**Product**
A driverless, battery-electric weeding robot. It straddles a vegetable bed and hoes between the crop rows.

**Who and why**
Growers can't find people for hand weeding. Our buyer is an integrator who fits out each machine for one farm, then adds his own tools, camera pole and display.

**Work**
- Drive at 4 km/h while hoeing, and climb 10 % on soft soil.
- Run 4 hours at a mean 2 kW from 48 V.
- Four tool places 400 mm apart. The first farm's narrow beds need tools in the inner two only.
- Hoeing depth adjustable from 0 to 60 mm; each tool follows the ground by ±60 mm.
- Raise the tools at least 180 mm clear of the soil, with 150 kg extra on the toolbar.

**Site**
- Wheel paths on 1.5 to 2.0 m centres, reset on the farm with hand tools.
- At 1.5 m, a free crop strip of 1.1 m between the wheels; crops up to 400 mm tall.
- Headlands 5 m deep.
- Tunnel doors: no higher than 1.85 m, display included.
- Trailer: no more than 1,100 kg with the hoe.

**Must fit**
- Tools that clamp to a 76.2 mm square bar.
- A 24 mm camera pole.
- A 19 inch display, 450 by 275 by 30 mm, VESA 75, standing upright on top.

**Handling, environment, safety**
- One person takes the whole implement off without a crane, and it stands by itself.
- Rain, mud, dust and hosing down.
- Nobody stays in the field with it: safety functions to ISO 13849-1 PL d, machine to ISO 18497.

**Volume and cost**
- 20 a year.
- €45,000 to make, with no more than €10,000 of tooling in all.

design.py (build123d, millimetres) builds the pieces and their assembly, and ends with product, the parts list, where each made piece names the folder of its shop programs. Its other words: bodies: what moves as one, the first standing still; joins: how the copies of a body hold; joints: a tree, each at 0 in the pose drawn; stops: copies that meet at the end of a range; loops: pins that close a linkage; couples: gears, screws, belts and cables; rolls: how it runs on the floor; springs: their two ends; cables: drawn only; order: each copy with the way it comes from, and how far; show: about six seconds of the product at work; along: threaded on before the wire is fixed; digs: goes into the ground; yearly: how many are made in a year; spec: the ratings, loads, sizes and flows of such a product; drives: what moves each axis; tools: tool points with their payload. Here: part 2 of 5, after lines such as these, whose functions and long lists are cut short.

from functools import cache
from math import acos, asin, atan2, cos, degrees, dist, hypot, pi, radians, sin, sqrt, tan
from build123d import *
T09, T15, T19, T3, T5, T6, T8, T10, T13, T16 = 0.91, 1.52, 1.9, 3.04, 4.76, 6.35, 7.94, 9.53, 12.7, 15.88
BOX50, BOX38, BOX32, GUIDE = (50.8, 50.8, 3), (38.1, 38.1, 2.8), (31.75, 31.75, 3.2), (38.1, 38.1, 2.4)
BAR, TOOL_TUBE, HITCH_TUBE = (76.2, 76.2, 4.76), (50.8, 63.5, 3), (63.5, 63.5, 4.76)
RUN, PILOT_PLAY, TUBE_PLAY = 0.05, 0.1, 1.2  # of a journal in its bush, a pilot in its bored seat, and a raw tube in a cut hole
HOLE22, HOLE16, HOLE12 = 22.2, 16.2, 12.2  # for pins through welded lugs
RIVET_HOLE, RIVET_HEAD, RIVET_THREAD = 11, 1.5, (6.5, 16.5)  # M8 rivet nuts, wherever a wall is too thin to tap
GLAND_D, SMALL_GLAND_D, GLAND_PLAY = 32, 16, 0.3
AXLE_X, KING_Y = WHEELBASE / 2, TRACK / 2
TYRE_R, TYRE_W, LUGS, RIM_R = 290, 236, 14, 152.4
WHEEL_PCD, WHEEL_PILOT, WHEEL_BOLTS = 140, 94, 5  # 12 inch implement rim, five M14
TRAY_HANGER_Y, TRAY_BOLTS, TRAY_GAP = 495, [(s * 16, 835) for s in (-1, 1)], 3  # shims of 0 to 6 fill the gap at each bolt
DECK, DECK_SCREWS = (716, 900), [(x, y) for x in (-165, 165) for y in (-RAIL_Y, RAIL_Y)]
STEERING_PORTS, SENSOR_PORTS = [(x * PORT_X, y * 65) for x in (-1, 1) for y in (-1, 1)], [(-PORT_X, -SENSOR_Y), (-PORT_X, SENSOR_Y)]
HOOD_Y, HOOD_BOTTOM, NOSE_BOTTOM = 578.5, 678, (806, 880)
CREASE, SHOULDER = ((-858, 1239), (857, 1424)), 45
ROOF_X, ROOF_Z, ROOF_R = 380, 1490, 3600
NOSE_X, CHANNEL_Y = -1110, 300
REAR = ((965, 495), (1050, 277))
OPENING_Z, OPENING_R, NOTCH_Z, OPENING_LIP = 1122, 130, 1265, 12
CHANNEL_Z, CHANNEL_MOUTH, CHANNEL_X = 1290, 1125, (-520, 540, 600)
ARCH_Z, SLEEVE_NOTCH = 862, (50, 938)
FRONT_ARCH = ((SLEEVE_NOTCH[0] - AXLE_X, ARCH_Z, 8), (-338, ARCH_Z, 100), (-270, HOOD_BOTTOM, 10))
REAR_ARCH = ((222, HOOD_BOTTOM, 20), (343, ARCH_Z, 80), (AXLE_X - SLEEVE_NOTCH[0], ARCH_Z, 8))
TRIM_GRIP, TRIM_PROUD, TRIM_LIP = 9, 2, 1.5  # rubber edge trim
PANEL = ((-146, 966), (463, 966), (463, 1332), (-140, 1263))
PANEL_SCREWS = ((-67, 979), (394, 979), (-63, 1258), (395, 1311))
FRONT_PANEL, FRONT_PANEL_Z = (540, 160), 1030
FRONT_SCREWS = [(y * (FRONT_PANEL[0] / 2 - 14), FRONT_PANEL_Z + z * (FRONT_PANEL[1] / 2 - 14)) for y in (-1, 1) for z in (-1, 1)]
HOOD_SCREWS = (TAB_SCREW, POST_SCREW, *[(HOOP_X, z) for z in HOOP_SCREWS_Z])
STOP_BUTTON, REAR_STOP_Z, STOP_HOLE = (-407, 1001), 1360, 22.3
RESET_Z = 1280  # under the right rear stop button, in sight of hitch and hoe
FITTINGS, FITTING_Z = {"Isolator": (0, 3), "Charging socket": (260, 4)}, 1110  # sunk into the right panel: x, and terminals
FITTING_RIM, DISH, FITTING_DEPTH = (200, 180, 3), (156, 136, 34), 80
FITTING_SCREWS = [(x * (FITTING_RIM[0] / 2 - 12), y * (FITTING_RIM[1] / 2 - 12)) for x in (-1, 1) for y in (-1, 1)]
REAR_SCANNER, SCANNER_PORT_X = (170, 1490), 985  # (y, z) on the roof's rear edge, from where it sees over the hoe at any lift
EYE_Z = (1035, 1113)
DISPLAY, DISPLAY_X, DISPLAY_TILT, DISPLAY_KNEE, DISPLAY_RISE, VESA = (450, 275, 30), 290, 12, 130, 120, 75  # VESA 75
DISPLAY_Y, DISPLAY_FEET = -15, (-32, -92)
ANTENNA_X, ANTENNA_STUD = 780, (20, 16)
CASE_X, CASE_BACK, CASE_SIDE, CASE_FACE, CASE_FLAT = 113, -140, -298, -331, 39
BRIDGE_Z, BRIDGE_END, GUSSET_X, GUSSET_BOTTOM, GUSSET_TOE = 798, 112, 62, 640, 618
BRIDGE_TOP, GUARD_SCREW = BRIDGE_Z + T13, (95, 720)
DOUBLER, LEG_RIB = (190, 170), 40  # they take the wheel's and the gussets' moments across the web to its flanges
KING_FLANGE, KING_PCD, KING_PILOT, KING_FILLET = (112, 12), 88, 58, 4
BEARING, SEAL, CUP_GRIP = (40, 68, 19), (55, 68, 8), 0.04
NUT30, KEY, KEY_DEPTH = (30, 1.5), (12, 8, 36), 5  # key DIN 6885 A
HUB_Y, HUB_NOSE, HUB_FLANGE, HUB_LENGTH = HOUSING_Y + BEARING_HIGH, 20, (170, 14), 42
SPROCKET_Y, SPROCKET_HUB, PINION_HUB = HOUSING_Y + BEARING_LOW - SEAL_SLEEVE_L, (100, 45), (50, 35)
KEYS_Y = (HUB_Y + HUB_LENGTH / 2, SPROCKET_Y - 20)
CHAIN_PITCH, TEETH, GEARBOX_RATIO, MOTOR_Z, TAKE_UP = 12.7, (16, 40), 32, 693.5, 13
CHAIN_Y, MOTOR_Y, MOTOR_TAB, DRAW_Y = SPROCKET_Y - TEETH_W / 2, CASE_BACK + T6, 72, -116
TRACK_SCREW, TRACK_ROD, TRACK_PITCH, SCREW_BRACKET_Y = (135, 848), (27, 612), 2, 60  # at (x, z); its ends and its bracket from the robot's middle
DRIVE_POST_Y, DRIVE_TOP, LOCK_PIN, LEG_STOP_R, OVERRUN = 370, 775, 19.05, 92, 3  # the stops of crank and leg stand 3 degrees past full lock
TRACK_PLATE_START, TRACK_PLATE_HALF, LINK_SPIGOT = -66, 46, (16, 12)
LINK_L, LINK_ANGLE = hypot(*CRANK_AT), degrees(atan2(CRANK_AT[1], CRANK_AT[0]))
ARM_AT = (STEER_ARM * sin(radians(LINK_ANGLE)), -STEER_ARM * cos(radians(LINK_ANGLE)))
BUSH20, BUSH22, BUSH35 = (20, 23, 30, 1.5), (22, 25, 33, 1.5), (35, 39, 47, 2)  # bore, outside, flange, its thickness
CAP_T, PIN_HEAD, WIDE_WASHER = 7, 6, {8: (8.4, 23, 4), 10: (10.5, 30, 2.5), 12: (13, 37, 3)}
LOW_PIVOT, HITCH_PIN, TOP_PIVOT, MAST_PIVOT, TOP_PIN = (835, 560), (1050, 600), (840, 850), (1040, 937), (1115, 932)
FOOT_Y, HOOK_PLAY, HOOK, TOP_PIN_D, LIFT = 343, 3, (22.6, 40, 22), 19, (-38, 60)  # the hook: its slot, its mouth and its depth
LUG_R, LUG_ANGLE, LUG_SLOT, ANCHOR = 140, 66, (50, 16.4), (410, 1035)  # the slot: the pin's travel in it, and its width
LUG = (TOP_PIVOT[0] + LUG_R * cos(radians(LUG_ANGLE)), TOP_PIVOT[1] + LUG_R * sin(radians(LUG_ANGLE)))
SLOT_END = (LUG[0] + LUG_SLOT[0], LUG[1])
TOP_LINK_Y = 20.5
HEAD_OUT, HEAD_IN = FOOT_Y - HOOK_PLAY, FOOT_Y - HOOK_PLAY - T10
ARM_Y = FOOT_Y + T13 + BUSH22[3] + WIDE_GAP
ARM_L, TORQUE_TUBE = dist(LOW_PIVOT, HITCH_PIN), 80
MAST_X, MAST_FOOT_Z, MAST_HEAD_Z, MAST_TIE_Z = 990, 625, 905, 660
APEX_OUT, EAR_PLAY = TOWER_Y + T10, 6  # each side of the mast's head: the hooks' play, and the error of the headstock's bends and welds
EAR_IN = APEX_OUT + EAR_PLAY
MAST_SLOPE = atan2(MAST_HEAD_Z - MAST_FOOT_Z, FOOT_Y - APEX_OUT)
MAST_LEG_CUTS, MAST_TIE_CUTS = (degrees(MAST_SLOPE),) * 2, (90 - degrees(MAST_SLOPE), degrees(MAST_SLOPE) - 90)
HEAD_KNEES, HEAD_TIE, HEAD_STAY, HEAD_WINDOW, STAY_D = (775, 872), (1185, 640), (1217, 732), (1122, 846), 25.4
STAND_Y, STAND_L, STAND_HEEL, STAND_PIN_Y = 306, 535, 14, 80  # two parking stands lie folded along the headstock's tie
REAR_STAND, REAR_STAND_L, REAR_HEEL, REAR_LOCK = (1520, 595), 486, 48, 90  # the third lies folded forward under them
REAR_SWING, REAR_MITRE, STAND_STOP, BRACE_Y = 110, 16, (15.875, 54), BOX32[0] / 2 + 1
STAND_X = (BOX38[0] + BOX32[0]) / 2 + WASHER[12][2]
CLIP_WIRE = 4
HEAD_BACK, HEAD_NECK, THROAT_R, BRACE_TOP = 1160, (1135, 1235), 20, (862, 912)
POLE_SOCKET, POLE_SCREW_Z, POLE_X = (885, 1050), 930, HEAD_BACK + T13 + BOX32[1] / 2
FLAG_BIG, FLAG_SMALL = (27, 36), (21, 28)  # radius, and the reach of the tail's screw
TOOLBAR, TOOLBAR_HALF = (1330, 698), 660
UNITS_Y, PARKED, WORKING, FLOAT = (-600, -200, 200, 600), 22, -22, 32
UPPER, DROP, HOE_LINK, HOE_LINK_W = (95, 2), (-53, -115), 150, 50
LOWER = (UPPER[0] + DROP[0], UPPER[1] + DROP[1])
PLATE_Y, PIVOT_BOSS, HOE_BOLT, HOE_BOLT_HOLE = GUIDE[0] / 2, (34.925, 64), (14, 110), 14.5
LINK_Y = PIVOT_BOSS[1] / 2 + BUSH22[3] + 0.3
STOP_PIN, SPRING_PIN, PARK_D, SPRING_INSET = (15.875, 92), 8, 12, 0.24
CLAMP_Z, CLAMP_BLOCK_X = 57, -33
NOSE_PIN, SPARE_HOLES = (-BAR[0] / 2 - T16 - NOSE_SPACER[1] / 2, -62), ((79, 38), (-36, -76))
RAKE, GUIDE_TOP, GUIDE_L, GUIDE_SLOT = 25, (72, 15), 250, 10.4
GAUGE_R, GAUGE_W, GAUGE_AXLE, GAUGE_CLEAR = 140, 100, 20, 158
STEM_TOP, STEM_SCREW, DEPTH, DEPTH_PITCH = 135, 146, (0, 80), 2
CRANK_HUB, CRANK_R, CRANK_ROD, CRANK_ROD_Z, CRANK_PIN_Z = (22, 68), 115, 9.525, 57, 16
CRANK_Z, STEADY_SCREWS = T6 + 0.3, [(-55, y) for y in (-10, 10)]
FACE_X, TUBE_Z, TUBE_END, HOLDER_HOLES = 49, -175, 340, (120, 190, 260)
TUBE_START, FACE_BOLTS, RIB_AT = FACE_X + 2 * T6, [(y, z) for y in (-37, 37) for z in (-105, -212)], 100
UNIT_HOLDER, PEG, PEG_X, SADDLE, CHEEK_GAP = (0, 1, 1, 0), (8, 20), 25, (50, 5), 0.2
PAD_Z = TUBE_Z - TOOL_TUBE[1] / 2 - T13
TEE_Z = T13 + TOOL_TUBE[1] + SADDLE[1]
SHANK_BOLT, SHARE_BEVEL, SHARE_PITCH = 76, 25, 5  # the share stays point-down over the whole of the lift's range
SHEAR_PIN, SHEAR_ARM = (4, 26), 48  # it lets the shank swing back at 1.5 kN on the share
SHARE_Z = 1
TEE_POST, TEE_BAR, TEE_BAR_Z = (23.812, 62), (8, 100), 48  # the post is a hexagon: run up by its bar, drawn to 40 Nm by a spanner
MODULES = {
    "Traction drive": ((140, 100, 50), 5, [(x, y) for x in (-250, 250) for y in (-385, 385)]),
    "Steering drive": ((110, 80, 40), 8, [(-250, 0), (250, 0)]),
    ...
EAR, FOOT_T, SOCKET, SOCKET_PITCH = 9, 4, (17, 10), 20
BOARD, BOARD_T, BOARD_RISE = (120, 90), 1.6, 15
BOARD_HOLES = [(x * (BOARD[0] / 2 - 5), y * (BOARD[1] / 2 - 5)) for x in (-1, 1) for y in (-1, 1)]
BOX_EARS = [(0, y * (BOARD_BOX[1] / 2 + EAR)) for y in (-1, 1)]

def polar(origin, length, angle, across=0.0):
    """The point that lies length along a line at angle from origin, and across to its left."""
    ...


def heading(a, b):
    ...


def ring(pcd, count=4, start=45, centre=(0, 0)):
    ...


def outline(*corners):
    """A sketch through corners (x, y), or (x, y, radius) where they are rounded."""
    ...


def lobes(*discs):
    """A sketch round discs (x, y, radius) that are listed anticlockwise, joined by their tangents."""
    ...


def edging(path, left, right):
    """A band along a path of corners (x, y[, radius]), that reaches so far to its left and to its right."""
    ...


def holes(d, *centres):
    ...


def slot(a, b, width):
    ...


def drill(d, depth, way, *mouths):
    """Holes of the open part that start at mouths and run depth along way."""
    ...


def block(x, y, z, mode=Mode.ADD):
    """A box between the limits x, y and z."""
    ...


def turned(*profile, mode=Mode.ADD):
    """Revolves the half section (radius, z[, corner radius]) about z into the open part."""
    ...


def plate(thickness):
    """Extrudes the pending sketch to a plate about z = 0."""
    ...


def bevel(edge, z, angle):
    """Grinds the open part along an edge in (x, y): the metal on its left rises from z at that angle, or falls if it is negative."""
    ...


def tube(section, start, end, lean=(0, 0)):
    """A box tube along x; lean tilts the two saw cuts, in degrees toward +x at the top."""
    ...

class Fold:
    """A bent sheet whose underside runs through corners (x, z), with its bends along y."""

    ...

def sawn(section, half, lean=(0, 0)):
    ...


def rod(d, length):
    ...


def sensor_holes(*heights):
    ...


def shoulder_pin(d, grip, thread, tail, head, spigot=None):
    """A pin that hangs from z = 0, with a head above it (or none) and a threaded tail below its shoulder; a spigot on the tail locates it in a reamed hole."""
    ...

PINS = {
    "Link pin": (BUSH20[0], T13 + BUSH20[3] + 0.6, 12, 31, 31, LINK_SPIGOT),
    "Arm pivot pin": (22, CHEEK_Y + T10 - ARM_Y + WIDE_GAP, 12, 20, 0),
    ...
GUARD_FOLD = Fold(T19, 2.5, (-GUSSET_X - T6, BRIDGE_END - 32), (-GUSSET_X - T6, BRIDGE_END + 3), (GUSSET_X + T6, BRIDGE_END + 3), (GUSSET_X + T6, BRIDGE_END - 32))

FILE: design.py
def make_leg_bridge():
    """Reaches over the tyre to the kingpin and carries the steering arm."""
    w, lean = GUSSET_X + T6 + 7, LINK_ANGLE - 90
    with BuildPart() as part:
        with BuildSketch():
            add(outline((-100, CASE_BACK), (100, CASE_BACK), (w, -90, 20), (w, -55, 12), (*polar(ARM_AT, 20, lean, -18), 17), (*polar(ARM_AT, 20, lean, 18), 17), (w, 25, 30),
                        (w, BRIDGE_END, 10), (-w, BRIDGE_END, 10), (-w, -90, 20)))
            holes(KING_PILOT + PILOT_PLAY, (0, 0))
            holes(10, *ring(KING_PCD))
            holes(LINK_SPIGOT[0], ARM_AT)
            holes(LOCK_PIN + 0.25, (0, -LEG_STOP_R))
            holes(9, (0, DRAW_Y))
        plate(T13)
    return part.part


def make_leg_gusset():
    with BuildPart() as part:
        with BuildSketch():
            add(outline((CASE_BACK, BRIDGE_Z), (CASE_BACK, GUSSET_TOE), (CASE_BACK + LEG_RIB, GUSSET_TOE), (CASE_BACK + 2 * LEG_RIB, GUSSET_BOTTOM, 40), (BRIDGE_END, GUSSET_BOTTOM, 8), (BRIDGE_END, BRIDGE_Z)))
            with Locations((5, GUARD_SCREW[1])):
                RectangleRounded(130, 90, 14, mode=Mode.SUBTRACT)  # cools the motor
            holes(6, GUARD_SCREW)
        plate(T6)
    return part.part


def blank_motor_guard():
    fold = GUARD_FOLD
    with BuildSketch() as blank:
        add(outline((0, 600, 6), (fold.length, 600, 6), (fold.length, BRIDGE_Z - 10, 6), (0, BRIDGE_Z - 10, 6)))
        holes(6.6, *[(fold.at(leg, z=GUARD_SCREW[0]), GUARD_SCREW[1]) for leg in (0, 2)])
        for k in range(-2, 3):
            slot((fold.length / 2 - 35, MOTOR_Z + 20 * k), (fold.length / 2 + 35, MOTOR_Z + 20 * k), 7)
    return blank.sketch


def make_motor_guard():
    with BuildPart() as part:
        GUARD_FOLD.form(blank_motor_guard())
    return part.part


AXLE_HEAD, AXLE_NUT_Y = HUB_Y + HUB_LENGTH, SPROCKET_Y - SPROCKET_HUB[1]
AXLE_THREAD = (AXLE_NUT_Y + 1, AXLE_NUT_Y - 35)


def make_wheel_axle():
    """z is the leg's y."""
    seat, thread, end = BEARING[0] / 2, NUT30[0] / 2, AXLE_THREAD[1]
    with BuildPart() as part:
        turned((0, AXLE_HEAD + 8), (24, AXLE_HEAD + 8), (25, AXLE_HEAD + 7), (25, AXLE_HEAD), (seat, AXLE_HEAD), (seat, AXLE_NUT_Y + 5), (seat - 1, AXLE_NUT_Y + 4),
               (thread, AXLE_NUT_Y + 4), (thread, end + 1.5), (thread - 1.5, end), (0, end))
        with BuildSketch(Plane.YZ.offset(seat - KEY_DEPTH)):
            with Locations(*[(0, y) for y in KEYS_Y]):
                SlotOverall(KEY[2], KEY[0], rotation=90)
        extrude(amount=10, mode=Mode.SUBTRACT)
    return part.part


HUB_BORE, KEYWAY_TO = BEARING[0] + 0.1, BEARING[0] / 2 + 3.3


def make_wheel_hub():
    """z = 0 bears on the bearing's cone; the seal runs on the nose."""
    bore, nose, rim, face, pilot = HUB_BORE / 2, SEAL[0] / 2, HUB_FLANGE[0] / 2, HUB_NOSE + HUB_FLANGE[1], WHEEL_PILOT / 2 - 0.1
    with BuildPart() as part:
        turned((bore + 0.5, 0), (nose - 1, 0), (nose, 1), (nose, HUB_NOSE), (rim - 1, HUB_NOSE), (rim, HUB_NOSE + 1), (rim, face - 1), (rim - 1, face), (pilot, face),
               (pilot, HUB_LENGTH - 1), (pilot - 1, HUB_LENGTH), (bore + 1, HUB_LENGTH), (bore, HUB_LENGTH - 1), (bore, 0.5))
        block((0, KEYWAY_TO), (-KEY[0] / 2, KEY[0] / 2), (0, HUB_LENGTH), Mode.SUBTRACT)
        drill(14, HUB_FLANGE[1], (0, 0, 1), *[(x, y, HUB_NOSE) for x, y in ring(WHEEL_PCD, WHEEL_BOLTS, 0)])
    return part.part


# ================================================================ hitch
def make_lower_arm():
    with BuildPart() as part:
        with BuildSketch():
            add(lobes((0, 0, 40), (ARM_L, 0, 30)))
            holes(BUSH22[1], (0, 0), (ARM_L, 0))
        plate(T16)
    return part.part


def make_torque_tube():
    return sawn(BOX50, ARM_Y)


SLOT_PLAY = (LUG_SLOT[1] - PINS["Actuator pin"][0] + RUN) / 2
SLOT_CENTRES = (polar(LUG, SLOT_PLAY, 0), polar(SLOT_END, -SLOT_PLAY, 0))


def make_top_link_plate():
    """A bell crank: the actuator pulls its lug forward. When the hoe stands on the ground the pin runs back in the slot, so the actuator cannot press it down."""
    with BuildPart() as part:
        with BuildSketch():
            add(lobes((*TOP_PIVOT, 32), (*MAST_PIVOT, 26), (*SLOT_END, 24), (*LUG, 24)))
            holes(BUSH22[1], TOP_PIVOT, MAST_PIVOT)
            slot(*SLOT_CENTRES, LUG_SLOT[1])
        plate(T10)
    return part.part


def make_top_link_web():
    with BuildPart() as part:
        with BuildSketch():
            Rectangle(70, 2 * TOP_LINK_Y)
        plate(T10)
    return part.part


def make_mast_leg():
    return sawn(BOX50, (FOOT_Y - APEX_OUT) / cos(MAST_SLOPE) / 2, MAST_LEG_CUTS)


def make_mast_tie():
    half = FOOT_Y - (MAST_TIE_Z - MAST_FOOT_Z) / tan(MAST_SLOPE) - BOX50[1] / 2 / sin(MAST_SLOPE)
    return sawn(BOX38, half, MAST_TIE_CUTS)


def make_mast_foot():
    (x, z), front = HITCH_PIN, MAST_X - 33
    with BuildPart() as part:
        with BuildSketch():
            add(outline((front, MAST_FOOT_Z + 44, 8), (front, MAST_FOOT_Z - 44, 8), (x + 30, z - 40, 28), (x + 30, z + 22, 20), (MAST_X + 36, MAST_FOOT_Z + 44, 10)))
            holes(HOLE22, HITCH_PIN)
        plate(T13)
        drill(6, 30, (1, 0, 0), (x, z, 0))  # a set screw keeps the pin in place with the implement off
    return part.part


def make_mast_head():
    (x, z), front = TOP_PIN, MAST_X - 33
    with BuildPart() as part:
        with BuildSketch():
            add(outline((front, MAST_HEAD_Z + 44, 10), (front, MAST_HEAD_Z - 44, 8), (MAST_X + 36, MAST_HEAD_Z - 44, 10), (x + 28, z - 22, 22), (x + 28, z + 30, 24), (MAST_PIVOT[0] - 15, MAST_PIVOT[1] + 30, 30)))
            holes(HOLE22, MAST_PIVOT)
            holes(TOP_PIN_D + 0.3, TOP_PIN)
        plate(T10)
    return part.part


def flag(seat, radius, reach):
    """The plate on a pin's or a bolt's head, whose tail is screwed down so that it cannot turn."""
    with BuildPart() as part:
        with BuildSketch():
            add(lobes((0, 0, radius), (reach, 0, 10)))
            add(seat, mode=Mode.SUBTRACT)
            holes(6.6, (reach, 0))
        plate(T6)
    return part.part


def make_arm_pin_flag():
    return flag(Circle(HOLE22 / 2), *FLAG_BIG)


def make_arm_pivot_pin():
    return shoulder_pin(*PINS["Arm pivot pin"])


def make_hitch_pin():
    return shoulder_pin(*PINS["Hitch pin"])


def make_tower_pin():
    return shoulder_pin(*PINS["Tower pin"])


def make_mast_pin():
    return shoulder_pin(*PINS["Mast pin"])


TOP_PIN_GRIP, TOP_PIN_NOSE = 2 * (EAR_IN + T10) + 2, 32
CLIP_AT = TOP_PIN_GRIP + CLIP_WIRE / 2 + 1


def make_top_pin():
    """The one pin that is drawn to take the hoe off."""
    r, end = (TOP_PIN_D - RUN) / 2, -TOP_PIN_GRIP - TOP_PIN_NOSE
    with BuildPart() as part:
        turned((0, PIN_HEAD), (12.5, PIN_HEAD), (14, PIN_HEAD - 1.5), (14, 0), (r, 0), (r, end + 10), (r - 3, end), (0, end))
        drill(CLIP_WIRE + 0.5, 2 * r, (1, 0, 0), (-r, 0, -CLIP_AT))
    return part.part


def make_actuator_pin():
    return shoulder_pin(*PINS["Actuator pin"])


# ================================================================ hoe
HOOK_Z = HITCH_PIN[1] - HOOK[2]


def headstock_fold(side):
    """Its section in (z, y); the underside is the face toward -y."""
    low, high = (HEAD_IN, EAR_IN) if side > 0 else (-HEAD_OUT, -EAR_IN - T10)
    shift = T10 * tan(atan2(HEAD_IN - EAR_IN, HEAD_KNEES[1] - HEAD_KNEES[0]) / 2) * (side < 0)
    return Fold(T10, 16, (HOOK_Z, low), (HEAD_KNEES[0] + shift, low), (HEAD_KNEES[1] + shift, high), (TOP_PIN[1] + 32, high))


def blank_headstock(side):
    fold, (bar_x, bar_z), (x, z), (throat, mouth, _) = headstock_fold(side), TOOLBAR, HITCH_PIN, HOOK
    (knee, wide, _), (neck, narrow, _) = fold.bends
    low = lambda x, z, *r: (fold.at(0, x=z), x, *r)
    hook = [low(x - 32, HOOK_Z, 4), low(x - mouth / 2, HOOK_Z, 4), low(x - throat / 2, z - 8, 6), low(x - throat / 2, z), low(x + throat / 2, z), low(x + throat / 2, z - 8, 6), low(x + mouth / 2, HOOK_Z, 4)]
    (front, back), ring_top = HEAD_NECK, bar_z + 54
    with BuildSketch() as blank:
        add(outline(*hook, low(1250, HOOK_Z, 40), low(bar_x + 56, bar_z - 60, 20), low(bar_x + 56, ring_top, 14), low(bar_x - 40, ring_top, 30), low(back, ring_top - 32, THROAT_R),
                    (knee + wide / 2 + 5, back), (neck - narrow / 2 - 5, HEAD_BACK), (fold.length, HEAD_BACK, 35), (fold.length, 1075, 35), (neck - narrow / 2 - 5, 1075),
                    (knee + wide / 2 + 5, front), (knee - wide / 2 - 20, front, 2 * THROAT_R), low(x - 32, z + 22, 20)))
        holes(throat, low(x, z))
        with Locations(low(bar_x, bar_z + TUBE_PLAY / 2)):
            RectangleRounded(BAR[0] + TUBE_PLAY, BAR[1] + TUBE_PLAY, 6, mode=Mode.SUBTRACT)
        with Locations((fold.at(1, x=HEAD_WINDOW[1]), HEAD_WINDOW[0])):
            RectangleRounded(22, 22, 3, rotation=45, mode=Mode.SUBTRACT)
        holes(13, low(*HEAD_STAY))
    return blank.sketch


def headstock(side):
    """x is the height, y the robot's x, z the robot's y."""
    with BuildPart() as part:
        headstock_fold(side).form(blank_headstock(side))
        drill(TOP_PIN_D + 0.5, T10 + 2, (0, 0, side), (TOP_PIN[1], TOP_PIN[0], side * (EAR_IN - 1)))
    return part.part


def make_headstock_left():
    return headstock(-1)


def make_headstock_right():
    return headstock(1)


REAR_STOP = polar(REAR_STAND, (BOX32[1] + STAND_STOP[0]) / 2 / cos(radians(REAR_SWING / 2)), 90 + REAR_SWING / 2)  # the stand meets it folded, and its heel when it is down


def make_headstock_brace():
    """Two run straight from the top pin's ears to the toolbar, so that the cranked plates are not twisted. Their tails carry the rear stand."""
    (bar_x, bar_z), (x, z), (low, high), root, ring_half = TOOLBAR, REAR_STAND, BRACE_TOP, HEAD_BACK + T13, 54
    with BuildPart() as part:
        with BuildSketch():
            add(outline((root, low), (bar_x - ring_half, bar_z + 45, 60), (bar_x - ring_half, bar_z - ring_half, 16), (bar_x + 30, bar_z - ring_half, 40), (x - REAR_LOCK - 10, z - 24, 25),
                        (x + 24, z - 24, 22), (x + 24, z + 22, 22), (bar_x + ring_half, bar_z + ring_half, 40), (bar_x + 10, bar_z + ring_half, 40), (root + 28, high, 30), (root, high)))
            with Locations((bar_x, bar_z + TUBE_PLAY / 2)):
                RectangleRounded(BAR[0] + TUBE_PLAY, BAR[1] + TUBE_PLAY, 6, mode=Mode.SUBTRACT)
            holes(HOLE12, REAR_STAND, (x - REAR_LOCK, z))
            holes(16.1, REAR_STOP)
        plate(T8)
    return part.part


TIE_HOLES, STAND_HOLES = (-STAND_Y, STAND_PIN_Y, STAND_Y), (0, STAND_Y - STAND_PIN_Y, STAND_Y + STAND_PIN_Y)


def make_headstock_tie():
    """Keeps the two hooks from spreading under a side load, and carries the parking stands."""
    with BuildPart() as part:
        tube(BOX38, -HEAD_IN, HEAD_IN)
        drill(HOLE12, BOX38[0], (0, 1, 0), *[(y, -BOX38[0] / 2, 0) for y in TIE_HOLES])
    return part.part


def make_headstock_stay():
    with BuildPart() as part:
        Cylinder(STAY_D / 2, 2 * HEAD_IN)
        for s in (-1, 1):
            drill(12, 25, (0, 0, -s), (0, 0, s * HEAD_IN))
            drill(10.2, 30, (0, 0, -s), (0, 0, s * HEAD_IN))
    return part.part


def make_parking_stand():
    """x runs from its pivot to its foot. It swings down past upright until it meets the headstock's edge, so that its load keeps it there."""
    with BuildPart() as part:
        tube(BOX32, -STAND_HEEL, STAND_L)
        drill(HOLE12, BOX32[0], (0, 1, 0), *[(x, -BOX32[0] / 2, 0) for x in STAND_HOLES])
    return part.part


def make_stand_foot():
    """x points to the tie, under which its toe stops when the stand is folded."""
    side, under = BOX32[0] / 2 + 1, -BOX38[1] / 2
    with BuildPart() as part:
        with BuildSketch():
            add(outline((-20, -60, 8), (STAND_X + 12, -60, 8), (STAND_X + 12, under, 4), (side, under), (side, 30, 6), (-20, 30, 6)))
            holes(8, (0, 0))  # drain
        plate(T5)
    return part.part


def make_rear_stand():
    """x runs from its pivot to its foot. It swings down and back past upright, to stand well behind the hoe's weight, which keeps its heel on the stop."""
    with BuildPart() as part:
        tube(BOX32, -REAR_HEEL, REAR_STAND_L, (0, REAR_MITRE))
        drill(HOLE12, BOX32[0], (0, 1, 0), *[(x, -BOX32[0] / 2, 0) for x in (0, REAR_LOCK)])
    return part.part


def make_rear_foot():
    with BuildPart() as part:
        with BuildSketch():
            RectangleRounded(100, 60, 8)
            holes(8, (0, 0))  # drain
        plate(T5)
    return part.part


def make_stand_stop():
    return rod(*STAND_STOP)


def make_socket_plate():
    """Joins the top pin's ears to the braces."""
    half, low = EAR_IN + T10 - 4, BRACE_TOP[0] - 6
    with BuildPart() as part:
        with BuildSketch():
            add(outline(*[(y, z, 4) for y, z in ((-half, low), (half, low), (half, POLE_SCREW_Z), (-half, POLE_SCREW_Z))]))
        plate(T13)
    return part.part


def make_pole_socket():
    """Takes a 24 mm pole for a camera or a marker."""
    with BuildPart() as part:
        tube(BOX32, *POLE_SOCKET)
        drill(9, 6, (0, 0, -1), (POLE_SCREW_Z, 0, BOX32[1] / 2))
        drill(9, 6, (0, -1, 0), (POLE_SCREW_Z, BOX32[0] / 2, 0))
    return part.part


def make_toolbar():
    return sawn(BAR, TOOLBAR_HALF)


STOP_OFF = (HOE_LINK_W + STOP_PIN[0]) / 2
STOPS = (polar(LOWER, 50, -FLOAT, -STOP_OFF), polar(UPPER, 42, FLOAT, STOP_OFF))  # under the lower link, over the upper
PARK = polar(LOWER, 50, PARKED, -(HOE_LINK_W + PARK_D) / 2)
SPRING_LOW = (LOWER[0] - DROP[0] * SPRING_INSET, LOWER[1] - DROP[1] * SPRING_INSET)
SPRING_HIGH = (DROP[0] * SPRING_INSET, DROP[1] * SPRING_INSET)


def make_bracket_plate():
    jaw, back = BAR[1] / 2 + 0.7, BAR[0] / 2  # room for the tube's tolerance and two coats
    with BuildPart() as part:
        with BuildSketch():
            add(outline((-36, jaw), (back, jaw, 5), (back, -jaw, 5), (-84, -jaw, 8), (-84, -78, 18), (10, -138, 40), (56, -192, 16), (92, -180, 18), (120, -122, 14), (98, -70, 30),
                        (126, 0, 30), (134, 76, 18), (70, 78, 40), (15, 60, 25), (-8, 96, 10), (-36, 96, 10)))
            holes(PIVOT_BOSS[0] + 0.25, UPPER, LOWER)
            holes(16.1, *STOPS)
            holes(HOLE12, NOSE_PIN)
            holes(9, *SPARE_HOLES)
            holes(PARK_D + 0.2, PARK)
            holes(SPRING_PIN, SPRING_LOW)
        plate(T6)
    return part.part


def make_clamp_block():
    with BuildPart() as part:
        with BuildSketch():
            Rectangle(2 * PLATE_Y, 30)
            holes(12, (0, 0))
        plate(T16)
    return part.part


def make_clamp_strap():
    """Hooks behind the nose bolt's spacer; one bolt draws it against the toolbar. It is of high-yield plate like the shanks, and stays straight under the bolt's full torque."""
    with BuildPart() as part:
        with BuildSketch():
            add(outline((-18, -78, 5), (18, -78, 5), (18, CLAMP_Z + 22, 10), (-18, CLAMP_Z + 22, 10)))
            holes(13.5, (0, CLAMP_Z))
        plate(T16)
    return part.part


def make_pivot_boss():
    r, half, bore = PIVOT_BOSS[0] / 2, PIVOT_BOSS[1] / 2, BUSH22[1] / 2
    with BuildPart() as part:
        turned((bore, -half), (r - 1, -half), (r, 1 - half), (r, half - 1), (r - 1, half), (bore, half))
    return part.part


def make_stop_pin():
    return rod(*STOP_PIN)


def hoe_link(screws):
    with BuildPart() as part:
        with BuildSketch():
            with Locations((HOE_LINK / 2, 0)):
                SlotCenterToCenter(HOE_LINK, HOE_LINK_W)
            holes(HOE_BOLT_HOLE, (0, 0), (HOE_LINK, 0))
            if screws:
                holes(6, (FLAG_SMALL[1], 0), (HOE_LINK - FLAG_SMALL[1], 0))
        plate(T10)
    return part.part


def make_flag_link():
    return hoe_link(True)


def make_nut_link():
    return hoe_link(False)


def make_hoe_pin():
    """Hollow: a bolt of grade 8.8, drawn to 120 Nm, clamps both links on its ends, so that they take a side load on the share as one frame."""
    r, bore = (BUSH22[0] - RUN) / 2, HOE_BOLT_HOLE / 2
    with BuildPart() as part:
        turned((bore, -LINK_Y), (r - 0.3, -LINK_Y), (r, 0.3 - LINK_Y), (r, LINK_Y - 0.3), (r - 0.3, LINK_Y), (bore, LINK_Y))
    return part.part


def make_hoe_pin_flag():
    return flag(RegularPolygon(FLATS[HOE_BOLT[0]] / 2 + 0.2, 6, major_radius=False), *FLAG_SMALL)


def down_guide(length, behind=0.0):
    """A point of the carrier, length down the depth guide's axis and behind it."""
    return polar(GUIDE_TOP, length, 270 - RAKE, behind)


def make_carrier_plate():
    with BuildPart() as part:
        with BuildSketch():
            add(outline(down_guide(0, 12), down_guide(0, -60), (-22, 26, 24), (-86, -120, 26), (-62, -200, 10), (-20, -222, 10), (FACE_X, -222), (FACE_X, -85), down_guide(82, 12)))
            holes(PIVOT_BOSS[0] + 0.25, (0, 0), DROP)
            holes(SPRING_PIN, SPRING_HIGH)
        plate(T6)
    return part.part


def make_depth_guide():
    with BuildPart() as part:
        tube(GUIDE, 0, GUIDE_L)
        with BuildSketch(Plane.XY.offset(GUIDE[1] / 2)):
            with Locations((STEM_SCREW - sum(DEPTH) / 2, 0)):
                SlotCenterToCenter(DEPTH[1] - DEPTH[0] - 0.4, GUIDE_SLOT)  # the stop screw's head runs in it
        extrude(amount=-6, mode=Mode.SUBTRACT)
    return part.part


def make_guide_cap():
    with BuildPart() as part:
        with BuildSketch():
            add(outline((-64, -29, 6), (26, -29, 6), (26, 29, 6), (-64, 29, 6)))
            holes(HOLE12, (0, 0))
            holes(6, *STEADY_SCREWS)
        plate(T6)
    return part.part


STEADY_FOLD = Fold(T3, 3, (-65, 0), (-35, 0), (-35, 32), (20, 32))


def blank_crank_steady():
    fold = STEADY_FOLD
    with BuildSketch() as blank:
        add(outline((0, -20, 4), (fold.length, -20, 16), (fold.length, 20, 16), (0, 20, 4)))
        holes(6.6, *[(fold.at(0, x=x), y) for x, y in STEADY_SCREWS])
        holes(CRANK_HUB[0] + 0.6, (fold.at(2, x=0), 0))
    return blank.sketch


def make_crank_steady():
    """The upper bearing of the depth crank."""
    with BuildPart() as part:
        STEADY_FOLD.form(blank_crank_steady())
    return part.part


def make_tube_gusset():
    with BuildPart() as part:
        with BuildSketch():
            add(outline((0, 0), (55, 0), (50, 45, 6), (0, 45, 6)))
        plate(T6)
    return part.part


def make_carrier_face():
    """One is welded to the carrier and one to the tool tube."""
    with BuildPart() as part:
        with BuildSketch():
            add(outline((-47, -226, 8), (47, -226, 8), (47, -85, 14), (-47, -85, 14)))
            holes(9, *FACE_BOLTS)
        plate(T6)
    return part.part


def make_carrier_rib():
    with BuildPart() as part:
        with BuildSketch():
            add(outline((-32, 0), (16, 0), (16, 18, 6), (-24, 18, 6)))
        plate(T6)
    return part.part


TUBE_SLOTS = ((125, 165, -8), (205, 245, -8), (290, 304, -14))  # from, to, height in the tube's sides
TUBE_SLOT_W, TUBE_HOLE, TUBE_LEAN = 10, (152, 12), 18


def make_tool_tube():
    with BuildPart() as part:
        tube(TOOL_TUBE, TUBE_START, TUBE_END - 10, (0, TUBE_LEAN))
        drill(12.5, TOOL_TUBE[1], (0, 0, -1), *[(x, 0, TOOL_TUBE[1] / 2) for x in HOLDER_HOLES])
        drill(PEG[0] + 0.5, 6, (0, 0, 1), *[(x + PEG_X, 0, -TOOL_TUBE[1] / 2) for x in HOLDER_HOLES])
        drill(11, TOOL_TUBE[0], (0, 1, 0), (TUBE_HOLE[0], -TOOL_TUBE[0] / 2, TUBE_HOLE[1]))
        with BuildSketch(Plane.XZ):
            for a, b, z in TUBE_SLOTS:
                with Locations(((a + b) / 2, z)):
                    SlotCenterToCenter(b - a, TUBE_SLOT_W)
        extrude(amount=TOOL_TUBE[0], both=True, mode=Mode.SUBTRACT)
    return part.part


WORK_Z = TOOLBAR[1] + polar(UPPER, HOE_LINK, WORKING)[1]  # a working carrier's upper pivot
GAUGE_AT = (WORK_Z + GUIDE_TOP[1] - GAUGE_R) / cos(radians(RAKE))
STEM_END, GAUGE_ARM_Y = GAUGE_AT - GAUGE_CLEAR, GAUGE_W / 2 + 3.5
SCREW_THREAD = (45, 165)


def make_depth_screw():
    """z = 0 bears under the guide's cap."""
    end = -SCREW_THREAD[1]
    with BuildPart() as part:
        turned((0, 36), (5.5, 36), (5.95, 35.5), (5.95, 0), (11, 0), (11, -8), (8, -8), (8, end + 1.5), (6.5, end), (0, end))
        drill(4, 20, (0, 1, 0), (0, -10, CRANK_Z + CRANK_PIN_Z))
    return part.part


def make_crank_hub():
    r, top = CRANK_HUB[0] / 2, CRANK_HUB[1]
    with BuildPart() as part:
        turned((6, 0), (r - 0.5, 0), (r, 0.5), (r, top - 1), (r - 1, top), (0, top), (0, 35.6), (6, 32))
        drill(4, 2 * r, (0, 1, 0), (0, -r, CRANK_PIN_Z))
        drill(9.6, 2 * r, (1, 0, 0), (-r, 0, CRANK_ROD_Z))
    return part.part


CRANK_BEND, CRANK_GRIP = 15, 68


def make_crank_handle():
    with BuildPart() as part:
        with BuildLine(Plane.XZ):
            FilletPolyline((CRANK_HUB[0] / 2 + 2, 0), (-CRANK_R, 0), (-CRANK_R, CRANK_GRIP), radius=CRANK_BEND)
        with BuildSketch(Plane.YZ.offset(CRANK_HUB[0] / 2 + 2)):
            Circle(CRANK_ROD / 2)
        sweep()
    return part.part


def make_gauge_stem():
    with BuildPart() as part:
        tube(BOX32, STEM_TOP, STEM_END)
        drill(6, 6, (0, 0, -1), (STEM_SCREW, 0, BOX32[1] / 2))
    return part.part


STEM_NUT = BOX32[0] - 2 * BOX32[2] - 0.2


def make_stem_nut():
    with BuildPart() as part:
        with BuildSketch():
            RectangleRounded(STEM_NUT, STEM_NUT, 2.5)
            holes(16, (0, 0))
        plate(T16)
        drill(6, STEM_NUT / 2, (1, 0, 0), (-STEM_NUT / 2, 0, 0))  # the stop screw's thread goes on from the stem
    return part.part


GAUGE_FOLD = Fold(T8, 10, (-24, 0), (GAUGE_ARM_Y + T8, 0), (GAUGE_ARM_Y + T8, GAUGE_CLEAR + 25))


def blank_gauge_arm():
    with BuildSketch() as blank:
        add(outline((0, -25, 6), (GAUGE_FOLD.length, -25, 24), (GAUGE_FOLD.length, 25, 24), (0, 25, 6)))
        holes(12.5, (GAUGE_FOLD.at(1, z=GAUGE_CLEAR), 0))
    return blank.sketch


def make_gauge_arm():
    """z runs down the stem."""
    with BuildPart() as part:
        GAUGE_FOLD.form(blank_gauge_arm())
    return part.part


def make_gauge_axle():
    return shoulder_pin(*PINS["Gauge axle"])


def make_holder_pad():
    with BuildPart() as part:
        with BuildSketch():
            RectangleRounded(110, 44, 5)
            holes(12, (0, 0))
            holes(PEG[0], (PEG_X, 0))  # the peg finds a hole only with the share pointing ahead
        plate(T13)
    return part.part


def make_holder_cheek():
    """About the tool's bolt hole."""
    with BuildPart() as part:
        with BuildSketch():
            add(outline((-28, SHANK_BOLT), (-28, 34, 8), (-46, 30, 8), (-46, -28, 14), (28, -28, 10), (28, SHANK_BOLT)))
            holes(16.5, (0, 0))
            holes(SHEAR_PIN[0], (0, SHEAR_ARM))
        plate(T6)
    return part.part


def make_tee_screw():
    (flats, top), end = TEE_POST, 0.5 - TEE_Z
    with BuildPart() as part:
        hexagon(flats, 0, top)
        turned((0, 0), (6, 0), (6, end + 1.2), (4.8, end), (0, end))
        drill(TEE_BAR[0], flats, (0, 1, 0), (0, -flats / 2, TEE_BAR_Z))
    return part.part


SHARE_EDGE, SHARE_LAND = ((-10, 100), (-165, 0), (-10, -100)), 0.5

SHANK_L = WORK_Z + PAD_Z - SHARE_Z + SHARE_EDGE[1][0] * sin(radians(SHARE_PITCH))  # from the pad to the share's origin


def make_shank():
    """y = 0 is the holder's pad, which its round top clears as it swings back; the share is welded under its foot."""
    on_share = lambda x, up=0: polar((0, -SHANK_L), x, SHARE_PITCH, T5 + up)
    with BuildPart() as part:
        with BuildSketch():
            add(outline((-24, -12, 23), (-24, -105, 30), (-15, -135, 30), (-15, on_share(-15, 26)[1], 42), (*on_share(-92, 18), 6), on_share(-104), (15, on_share(15)[1], 45),
                        (15, -135, 30), (24, -105, 30), (24, -12, 23)))
            holes(16.5, (0, -SHANK_BOLT))
            holes(SHEAR_PIN[0], (0, SHEAR_ARM - SHANK_BOLT))
        plate(T13)
    return part.part


def share_outline():
    return outline(*SHARE_EDGE, (20, -100), (-25, -20, 8), (-25, 20, 8), (20, 100))


def make_share():
    """A duckfoot with ground edges; in the soil."""
    with BuildPart() as part:
        with BuildSketch():
            add(share_outline())
        extrude(amount=T5)
        for edge in zip(SHARE_EDGE, SHARE_EDGE[1:]):
            bevel(edge, SHARE_LAND, SHARE_BEVEL)
    return part.part


# ================================================================ hood: flat and rolled sheets, seam welded and dressed
def roof_z(x):
    return ROOF_Z - ROOF_R + sqrt(ROOF_R**2 - (x - ROOF_X) ** 2)


def shoulder_plane(side):
    along = Vector(CREASE[1][0] - CREASE[0][0], 0, CREASE[1][1] - CREASE[0][1]).normalized()
    normal = Vector(-along.Z, 0, along.X) * sin(radians(SHOULDER)) + Vector(0, side, 0) * cos(radians(SHOULDER))
    return Plane((CREASE[0][0], side * HOOD_Y, CREASE[0][1]), x_dir=along, z_dir=normal)


@cache
def hood_room():
    """The room under the hood, from whose faces the roof and the shoulders are taken."""
    plan = [(NOSE_X, CHANNEL_Y), (CREASE[0][0], HOOD_Y), (CREASE[1][0], HOOD_Y), *REAR]
    with BuildPart() as part:
        extrude(outline(*plan, *[(x, -y) for x, y in plan[::-1]]), amount=ROOF_Z + 10)
        add(Solid.make_cylinder(ROOF_R, 2000, Plane((ROOF_X, -1000, ROOF_Z - ROOF_R), x_dir=(0, 0, -1), z_dir=(0, 1, 0))), mode=Mode.INTERSECT)
        for side in (-1, 1):
            split(bisect_by=shoulder_plane(side), keep=Keep.BOTTOM)
        block((NOSE_X - 10, CHANNEL_X[2]), (-CHANNEL_Y, CHANNEL_Y), (CHANNEL_MOUTH, ROOF_Z + 10), Mode.SUBTRACT)
    return part.part


def ridge_end(corner, toward):
    """Where roof, shoulder and an end wall meet: (x, y, z) on the right side."""
    plane = shoulder_plane(1)
    points = [Vector(v) for v in hood_room().vertices() if abs(plane.to_local_coords(Vector(v)).Z) < 0.01 and abs(v.Z - roof_z(v.X)) < 0.01]
    return tuple(min(points, key=lambda p: abs(p.X - corner) + abs(p.X - toward)))


def roof_face():
    return hood_room().faces().filter_by(GeomType.CYLINDER).sort_by(SortBy.AREA)[-1]


def roof_seat(x, y):
    return Plane((x, y, roof_z(x)), x_dir=(0, -1, 0), z_dir=(x - ROOF_X, 0, roof_z(x) - ROOF_Z + ROOF_R))


ANTENNA_SEAT, SCANNER_PORT = roof_seat(ANTENNA_X, 0), roof_seat(SCANNER_PORT_X, REAR_SCANNER[0])
ROOF_HOLES = ((ANTENNA_STUD[0] + 0.5, ANTENNA_SEAT), (SMALL_GLAND_D + GLAND_PLAY, SCANNER_PORT))


def make_roof():
    with BuildPart() as part:
        thicken(roof_face(), amount=T15)
        for d, seat in ROOF_HOLES:
            drill(d, 10, seat.z_dir, seat.offset(-5).origin)
    return part.part


def make_shoulder():
    """Welded along the crease, which is longer than the brake."""
    plane = shoulder_plane(-1)
    face = max(hood_room().faces().filter_by(GeomType.PLANE), key=lambda f: f.normal_at().dot(plane.z_dir))
    with BuildPart() as part:
        extrude(plane.to_local_coords(face), amount=T15 / 2, both=True)
    return part.part


def make_side_skin():
    (front, _), (rear, _), (half, top) = *CREASE, SLEEVE_NOTCH
    with BuildPart() as part:
        with BuildSketch():
            add(outline(CREASE[0], (front, EYE_Z[1]), (-742, 1138, 22), (-742, 1080, 22), (front, EYE_Z[0]), (front, NOSE_BOTTOM[0]), (-AXLE_X - half, 832, 8), (-AXLE_X - half, top, 10),
                        (half - AXLE_X, top, 10), *FRONT_ARCH, *REAR_ARCH, (AXLE_X - half, top, 10), (AXLE_X + half, top, 10), (AXLE_X + half, HOOD_BOTTOM, 6), (rear, HOOD_BOTTOM), CREASE[1]))
            add(outline(*[(x + dx, z + dz, 20) for (x, z), (dx, dz) in zip(PANEL, ((30, 34), (-30, 34), (-30, -42), (30, -32)))]), mode=Mode.SUBTRACT)  # service opening
            holes(8.75, *PANEL_SCREWS)
            holes(11.5, *HOOD_SCREWS)
            holes(STOP_HOLE, STOP_BUTTON)
        plate(T15)
    return part.part


def arch_trim(arch):
    """Edge trim, pushed on and glued along a wheel arch."""
    start, bend, end = arch
    path = (polar(start, 12, heading(start, bend)), bend, polar(end, 12, heading(end, bend)))
    with BuildPart() as part:
        extrude(edging(path, TRIM_GRIP, TRIM_PROUD), amount=T15 / 2 + TRIM_LIP, both=True)
        extrude(edging(path, TRIM_GRIP + 1, 0), amount=T15 / 2, both=True, mode=Mode.SUBTRACT)
    return part.part


def panel_outline():
    with BuildSketch(mode=Mode.PRIVATE) as sketch:
        add(outline(*[(*corner, 14) for corner in PANEL]))
        holes(6.6, *PANEL_SCREWS)
    return sketch.sketch


def make_side_panel():
    with BuildPart() as part:
        with BuildSketch():
            add(panel_outline())
        plate(T3)
    return part.part


def end_fold(*half):
    """An end wall's section in (y, distance from the robot's middle)."""
    return Fold(T15, 2, *[(-y, x) for x, y in half], *[(y, x) for x, y in half[::-1]])


REAR_FOLD = end_fold((CREASE[1][0], HOOD_Y), *REAR)
NOSE_FOLD = end_fold((-CREASE[0][0], HOOD_Y), (-NOSE_X, CHANNEL_Y))


def under_roof(fold, leg, xs):
    """Points of an end wall's upper edge in its blank."""
    return [(fold.at(leg, z=abs(x)), roof_z(x) - 0.05) for x in xs]


def mirrored(fold, half):
    return *half, *[(fold.length - c[0], *c[1:]) for c in half[::-1]]


def steps(a, b, count):
    return [a + (b - a) * k / count for k in range(count + 1)]


JAMB, NOTCH = (REAR_FOLD.bends[k][0] + OPENING_LIP for k in (0, 1))
OPENING = [(NOTCH, NOTCH_Z, 6), (NOTCH, OPENING_Z, 11), (JAMB, OPENING_Z, OPENING_R), (JAMB, HOOD_BOTTOM, 4)]  # one half of it, in the rear wall's blank
FACET = REAR_FOLD.bends[0][0] / 2
REAR_BUTTONS = ((0, FACET, REAR_STOP_Z), (4, REAR_FOLD.length - FACET, REAR_STOP_Z), (4, REAR_FOLD.length - FACET, RESET_Z))  # the facet, and the place in the blank


def blank_rear_wall():
    fold, ridge = REAR_FOLD, ridge_end(CREASE[1][0], REAR[0][0])
    top = under_roof(fold, 0, steps(ridge[0], REAR[0][0] - 2, 2)) + under_roof(fold, 1, steps(REAR[0][0] + 2, REAR[1][0] - 1, 2))
    with BuildSketch() as blank:
        add(outline(*mirrored(fold, [*OPENING, (0, HOOD_BOTTOM), (0, CREASE[1][1] - 0.02), *top])))
        holes(STOP_HOLE, *[button[1:] for button in REAR_BUTTONS])
    return blank.sketch


def make_rear_wall():
    with BuildPart() as part:
        REAR_FOLD.form(blank_rear_wall())
    return part.part


def opening_trim():
    """Edge trim, pushed on and glued round the rear opening."""
    path = mirrored(REAR_FOLD, [(JAMB, HOOD_BOTTOM + 4), *OPENING[-2::-1]])
    with BuildPart() as part:
        REAR_FOLD.form(edging(path, TRIM_GRIP, TRIM_PROUD), TRIM_LIP)
        REAR_FOLD.form(edging(path, TRIM_GRIP + 1, 0), mode=Mode.SUBTRACT)
    return part.part


def blank_nose():
    fold, ridge = NOSE_FOLD, ridge_end(CREASE[0][0], NOSE_X)
    knee, wide, _ = fold.bends[0]
    top = under_roof(fold, 0, steps(ridge[0], NOSE_X + 3, 5))
    eye = [(0, EYE_Z[0]), (165, 1000, 40), (215, 920, 12), (270, 925, 12), (245, 1062, 40), (0, EYE_Z[1])]
    with BuildSketch() as blank:
        add(outline(*mirrored(fold, [(knee - 15, NOSE_BOTTOM[1]), (0, NOSE_BOTTOM[0]), *eye, (0, CREASE[0][1] - 0.15), *top, (knee + wide / 2 + 1, top[-1][1]), (knee + wide / 2 + 1, CHANNEL_MOUTH)])))
        with Locations((fold.length / 2, FRONT_PANEL_Z)):
            RectangleRounded(FRONT_PANEL[0] - 60, FRONT_PANEL[1] - 50, 15, mode=Mode.SUBTRACT)
        holes(8.75, *[(fold.length / 2 + y, z) for y, z in FRONT_SCREWS])
    return blank.sketch


def make_nose():
    with BuildPart() as part:
        NOSE_FOLD.form(blank_nose())
    return part.part


def make_service_panel():
    """The right panel, which carries the isolator and the charging socket."""
    with BuildPart() as part:
        with BuildSketch():
            add(panel_outline())
            for x, _ in FITTINGS.values():
                with Locations((x, FITTING_Z)):
                    RectangleRounded(DISH[0] + 2, DISH[1] + 2, 17, mode=Mode.SUBTRACT)
                holes(8.75, *[(x + u, FITTING_Z + v) for u, v in FITTING_SCREWS])
        plate(T3)
    return part.part


def make_scanner_plate():
    """Lies on the rear wall and stands up behind the roof's edge."""
    low, high = roof_z(REAR[1][0]) - 35, REAR_SCANNER[1] + 20
    with BuildPart() as part:
        with BuildSketch():
            add(outline((-45, low, 10), (45, low, 10), (45, high, 12), (-45, high, 12)))
            sensor_holes(REAR_SCANNER[1])
        plate(T3)
    return part.part


def make_front_panel():
    with BuildPart() as part:
        with BuildSketch():
            with Locations((0, FRONT_PANEL_Z)):
                RectangleRounded(*FRONT_PANEL, 12)
            holes(6.6, *FRONT_SCREWS)
        plate(T3)
    return part.part


NOSE_TURN, EYE_HALF, EYE_MIDDLE = degrees(atan2(HOOD_Y - CHANNEL_Y, CREASE[0][0] - NOSE_X)), 130, 1030
EYE_FOLD = Fold(T15, 2, (135, 0), (0, 0), polar((0, 0), 290, 180 - NOSE_TURN))


def blank_eye_plate():
    with BuildSketch() as blank:
        add(outline((0, -EYE_HALF, 10), (EYE_FOLD.length, -EYE_HALF, 10), (EYE_FOLD.length, EYE_HALF, 10), (0, EYE_HALF, 10)))
    return blank.sketch


def make_eye_plate():
    """The black plate behind the opening in each front corner."""
    with BuildPart() as part:
        EYE_FOLD.form(blank_eye_plate())
    return part.part


FLOOR_FOLD = Fold(T15, 2, (NOSE_X, CHANNEL_MOUTH), (CHANNEL_X[0], CHANNEL_Z), (CHANNEL_X[1], CHANNEL_Z), (CHANNEL_X[2], roof_z(CHANNEL_X[2]) - 0.15))
FLOOR_TOP, FLOOR_PORT = CHANNEL_Z + T15, (DISPLAY_X + 90, -72)


def blank_channel_floor():
    fold, y = FLOOR_FOLD, CHANNEL_Y - T15
    with BuildSketch() as blank:
        add(outline((0, -y), (fold.length, -y), (fold.length, y), (0, y)))
        holes(RIVET_HOLE + 0.4, *[(fold.at(1, x=DISPLAY_X), DISPLAY_Y + y) for y in DISPLAY_FEET])
        holes(SMALL_GLAND_D + GLAND_PLAY, (fold.at(1, x=FLOOR_PORT[0]), FLOOR_PORT[1]))
    return blank.sketch


def make_channel_floor():
    """The floor of the roof's channel."""
    with BuildPart() as part:
        FLOOR_FOLD.form(blank_channel_floor())
    return part.part


def make_floor_stiffener():
    """Carries the display under the channel's floor."""
    with BuildPart() as part:
        tube(BOX32, 10 - CHANNEL_Y, CHANNEL_Y - 10)
        drill(RIVET_HOLE, 10, (0, 0, -1), *[(DISPLAY_Y + y, 0, BOX32[1] / 2) for y in DISPLAY_FEET])
    return part.part


def make_channel_wall():
    front, rear = NOSE_X + 1, CHANNEL_X[2]
    with BuildPart() as part:
        with BuildSketch():
            with BuildLine():
                ThreePointArc(*[(x, roof_z(x)) for x in (rear, 0, front)])
                Polyline((front, roof_z(front)), (front, CHANNEL_MOUTH - 8), (CHANNEL_X[0], CHANNEL_Z - 8), (CHANNEL_X[1] + 8, CHANNEL_Z - 8), (rear + 2, roof_z(rear) - 20), (rear, roof_z(rear)))
            make_face()
        plate(T15)
    return part.part


DISPLAY_FOLD = Fold(T6, 9, (DISPLAY_FEET[1] - 20, 0), (0, 0), (0, DISPLAY_KNEE), polar((0, DISPLAY_KNEE), DISPLAY_RISE + 55, 90 + DISPLAY_TILT))


def blank_display_stand():
    fold = DISPLAY_FOLD
    with BuildSketch() as blank:
        add(outline((0, -48, 8), (fold.length, -48, 14), (fold.length, 48, 14), (0, 48, 8)))
        holes(9, *[(fold.at(0, x=y), 0) for y in DISPLAY_FEET])
        with Locations((fold.starts[2] + DISPLAY_RISE, 0)):
            with GridLocations(VESA, VESA, 2, 2):
                Circle(2.5, mode=Mode.SUBTRACT)
    return blank.sketch


def make_display_stand():
    with BuildPart() as part:
        DISPLAY_FOLD.form(blank_display_stand())
    return part.part


# ================================================================ electrics
def module_screws():
    return [polar(at, s * (size[0] / 2 + EAR), 0) for size, _, places in MODULES.values() for at in places for s in (-1, 1)]


def make_deck():
    with BuildPart() as part:
        with BuildSketch():
            RectangleRounded(*DECK, 20)
            holes(9, *DECK_SCREWS)
            holes(5, *module_screws(), *BOX_EARS)
            holes(SMALL_GLAND_D + GLAND_PLAY, *STEERING_PORTS, *SENSOR_PORTS)
        plate(T6)
    return part.part


def make_safety_board():
    with BuildPart() as part:
        with BuildSketch():
            Rectangle(*BOARD)
            holes(3.2, *BOARD_HOLES)
        extrude(amount=BOARD_T)
    return part.part


# ================================================================ bought parts, to their catalogue sizes
FLATS = {6: 10, 8: 13, 10: 16, 12: 18, 14: 21, 16: 24, 30: 46}


def hexagon(flats, bottom, top):
    with BuildSketch(Plane.XY.offset(bottom), mode=Mode.PRIVATE) as sketch:
        RegularPolygon(flats / 2, 6, major_radius=False)
    extrude(sketch.sketch, amount=top - bottom)


def socket(flats, top, depth):
    with BuildSketch(Plane.XY.offset(top), mode=Mode.PRIVATE) as sketch:
        RegularPolygon(flats / 2, 6, major_radius=False)
    extrude(sketch.sketch, amount=-depth, mode=Mode.SUBTRACT)


def shank_of(d, length, top=0):
    return (d / 2, top), (d / 2, 0.6 - length), (d / 2 - 0.6, -length), (0, -length)


@cache
def hex_bolt(d, length):
    with BuildPart() as part:
        turned((0, 0), *shank_of(d, length))
        hexagon(FLATS[d], 0, {8: 5.3, 10: 6.4, 12: 7.5, 14: 8.8, 16: 10}[d])
    return part.part


@cache
def cap_screw(d, length):
    head, key = {4: (7, 3), 5: (8.5, 4), 6: (10, 5), 8: (13, 6), 10: (16, 8)}[d]
    with BuildPart() as part:
        turned((0, d), (head / 2, d), (head / 2, 0), *shank_of(d, length))
        socket(key, d, 0.55 * d)
    return part.part


@cache
def button_screw(d, length):
    head, high, key = {3: (5.7, 1.65, 2), 6: (10.5, 3.3, 4), 8: (14, 4.4, 5)}[d]
    with BuildPart() as part:
        turned((0, high), (0.21 * head, high), (0.45 * head, 0.45 * high), (head / 2, 0.15 * high), (head / 2, 0), *shank_of(d, length))
        socket(key * 0.9, high, 0.6 * high)
    return part.part


def sunk_screw(d, length):
    with BuildPart() as part:
        turned((0, 0), (1.12 * d, 0), *shank_of(d, length, -0.62 * d))
        socket(0.625 * d, 0, 0.45 * d)
    return part.part


def track_stop():
    with BuildPart() as part:
        turned((0, 7), (9, 7), (9, 0), *shank_of(12, 20))
        socket(8, 7, 5)
    return part.part


def set_screw():
    with BuildPart() as part:
        turned((0, 0), *shank_of(6, 12))
        socket(3, 0, 4.5)
    return part.part


def threaded_rod():
    length = TRACK_ROD[1] - TRACK_ROD[0]
    with BuildPart() as part:
        turned((0, 0), *shank_of(16, length))
    return part.part


def spring_clip():
    """Its straight leg lies along x, through the top pin; its other leg snaps over the pin."""
    apex = (TOP_PIN_D - RUN + CLIP_WIRE - 0.2) / 2 / cos(radians(35))
    waist = apex - 13 * tan(radians(35))
    with BuildPart() as part:
        with BuildLine():
            FilletPolyline((24, 0), (-46, 0), (-46, 20), (-28, 20), (-13, waist), (0, apex), (13, waist), (24, 13), radius=6)
        with BuildSketch(Plane.YZ.offset(24)):
            Circle(CLIP_WIRE / 2)
        sweep()
    return part.part


@cache
def lock_nut(d):
    high, top = {8: (6.8, 9.2), 10: (8.4, 11.4), 12: (10.8, 14.4), 14: (12.8, 17), 16: (14.8, 19.6), 30: (21, 30)}[d]
    with BuildPart() as part:
        hexagon(FLATS[d], 0, high)
        turned((0, high), (0.47 * FLATS[d], high), (0.47 * FLATS[d], (high + top) / 2), (0.4 * FLATS[d], top), (0, top))
        drill(d, top, (0, 0, 1), (0, 0, 0))
    return part.part


@cache
def thin_nut(d, flats, high):
    with BuildPart() as part:
        hexagon(flats, 0, high)
        drill(d, high, (0, 0, 1), (0, 0, 0))
    return part.part


def square(width, high, bore):
    """A weld nut or a plate washer."""
    with BuildPart() as part:
        with BuildSketch():
            RectangleRounded(width, width, 1.5)
            holes(bore, (0, 0))
        extrude(amount=high)
    return part.part


def rivet_nut():
    """z = 0 is under its head. Setting bulges its shank behind the wall; the bulge is left off."""
    r, (start, end) = RIVET_HOLE / 2, RIVET_THREAD
    with BuildPart() as part:
        turned((4.5, RIVET_HEAD), (7.5, RIVET_HEAD), (7.5, 0), (r, 0), (r, 0.5 - end), (r - 0.5, -end), (4, -end), (4, -start), (4.5, -start))
    return part.part


@cache
def washer(bore, d, high):
    with BuildPart() as part:
        turned((bore / 2, 0), (d / 2, 0), (d / 2, high), (bore / 2, high))
    return part.part


def slotted_shim():
    """y points up, to the slot's mouth."""
    with BuildPart() as part:
        with BuildSketch():
            add(outline((-15, -22, 3), (15, -22, 3), (15, 13, 3), (-15, 13, 3)))
            slot((0, 0), (0, 20), 9)
        extrude(amount=TRAY_GAP)
    return part.part


def clinch_nut():
    with BuildPart() as part:
        turned((3, -0.9), (4.35, -0.9), (4.35, 0), (5.5, 0), (5.5, 4), (3, 4))
    return part.part


@cache
def bush(size, length, grip=0.0):
    """Flanged; z = 0 is under the flange. A wrapped bush is sold oversize for its H7 seat by its grip, which is left off in reamed holes."""
    bore, seat, flange, thick = size
    d = seat + grip
    with BuildPart() as part:
        turned((bore / 2, thick - 0.4), (bore / 2 + 0.4, thick), (flange / 2, thick), (flange / 2, 0), (d / 2, 0), (d / 2, 0.5 - length), (d / 2 - 0.3, -length), (bore / 2, -length))
    return part.part


def bearing_cone():
    """Cone and rollers; z = 0 is the cone's back face."""
    r, wide = BEARING[0] / 2, BEARING[2]
    with BuildPart() as part:
        turned((r, 1), (r + 1, 0), (27.5, 0), (27.5, 2), (31.4, 3.5), (28, wide - 1), (24, wide - 1), (24, wide), (r, wide))
    return part.part


def bearing_cup():
    r, wide = BEARING[1] / 2, BEARING[2]
    with BuildPart() as part:
        turned((31.22, 4.5), (r, 4.5), (r, wide - 1), (r - 1, wide), (28.04, wide))
    return part.part


def shaft_seal():
    bore, r, wide = SEAL[0] / 2, SEAL[1] / 2, SEAL[2]
    with BuildPart() as part:
        turned((bore, 0), (r, 0), (r, wide), (r - 1.5, wide), (r - 1.5, 2), (bore + 2, 2), (bore + 2, wide - 2), (bore, wide - 2))
    return part.part


def shaft_key():
    with BuildPart() as part:
        with BuildSketch(Plane.YZ.offset(BEARING[0] / 2 - KEY_DEPTH)):
            SlotOverall(KEY[2], KEY[0], rotation=90)
        extrude(amount=KEY[1])
    return part.part


def lug_tyre():
    """Chevron tread; z is its axis."""
    w, r = TYRE_W / 2, TYRE_R
    carcass = [(RIM_R, 80), (RIM_R, 95), (173, 95), (178, 107), (198, w - 3), (222, w - 3), (r - 42, w - 12), (r - 28, w - 32), (r - 20, 30)]
    inside = [(r - 30, 30), (r - 44, w - 32), (215, w - 13), (176, 86)]
    both = lambda half: (*half, *[(c[0], -c[1]) for c in half[::-1]])
    with BuildPart() as lug:
        for z, angle, root, crest, half in ((-12, -9.5, r - 25, r - 0.2, 13), (34, -0.5, r - 27, r - 0.2, 13), (84, 7.5, r - 37, r - 6, 12), (109, 10, r - 62, r - 14, 13), (w, 10.8, r - 58, r - 30, 13)):
            add(Pos(0, 0, z) * Rot(0, 0, angle) * outline((root, -half - 6), (crest, -half), (crest, half), (root, half + 6)))
        loft(ruled=True)
    lugs = [half.rotate(Axis.Z, 360 / LUGS * (k + shift)) for half, shift in ((lug.part, 0.3), (lug.part.mirror(Plane.XY), 0.8)) for k in range(LUGS)]
    with BuildPart() as part:
        turned(*both(carcass), *[(c[0], -c[1]) for c in inside[::-1]], *inside)
        add(lugs, clean=False)
    return part.part
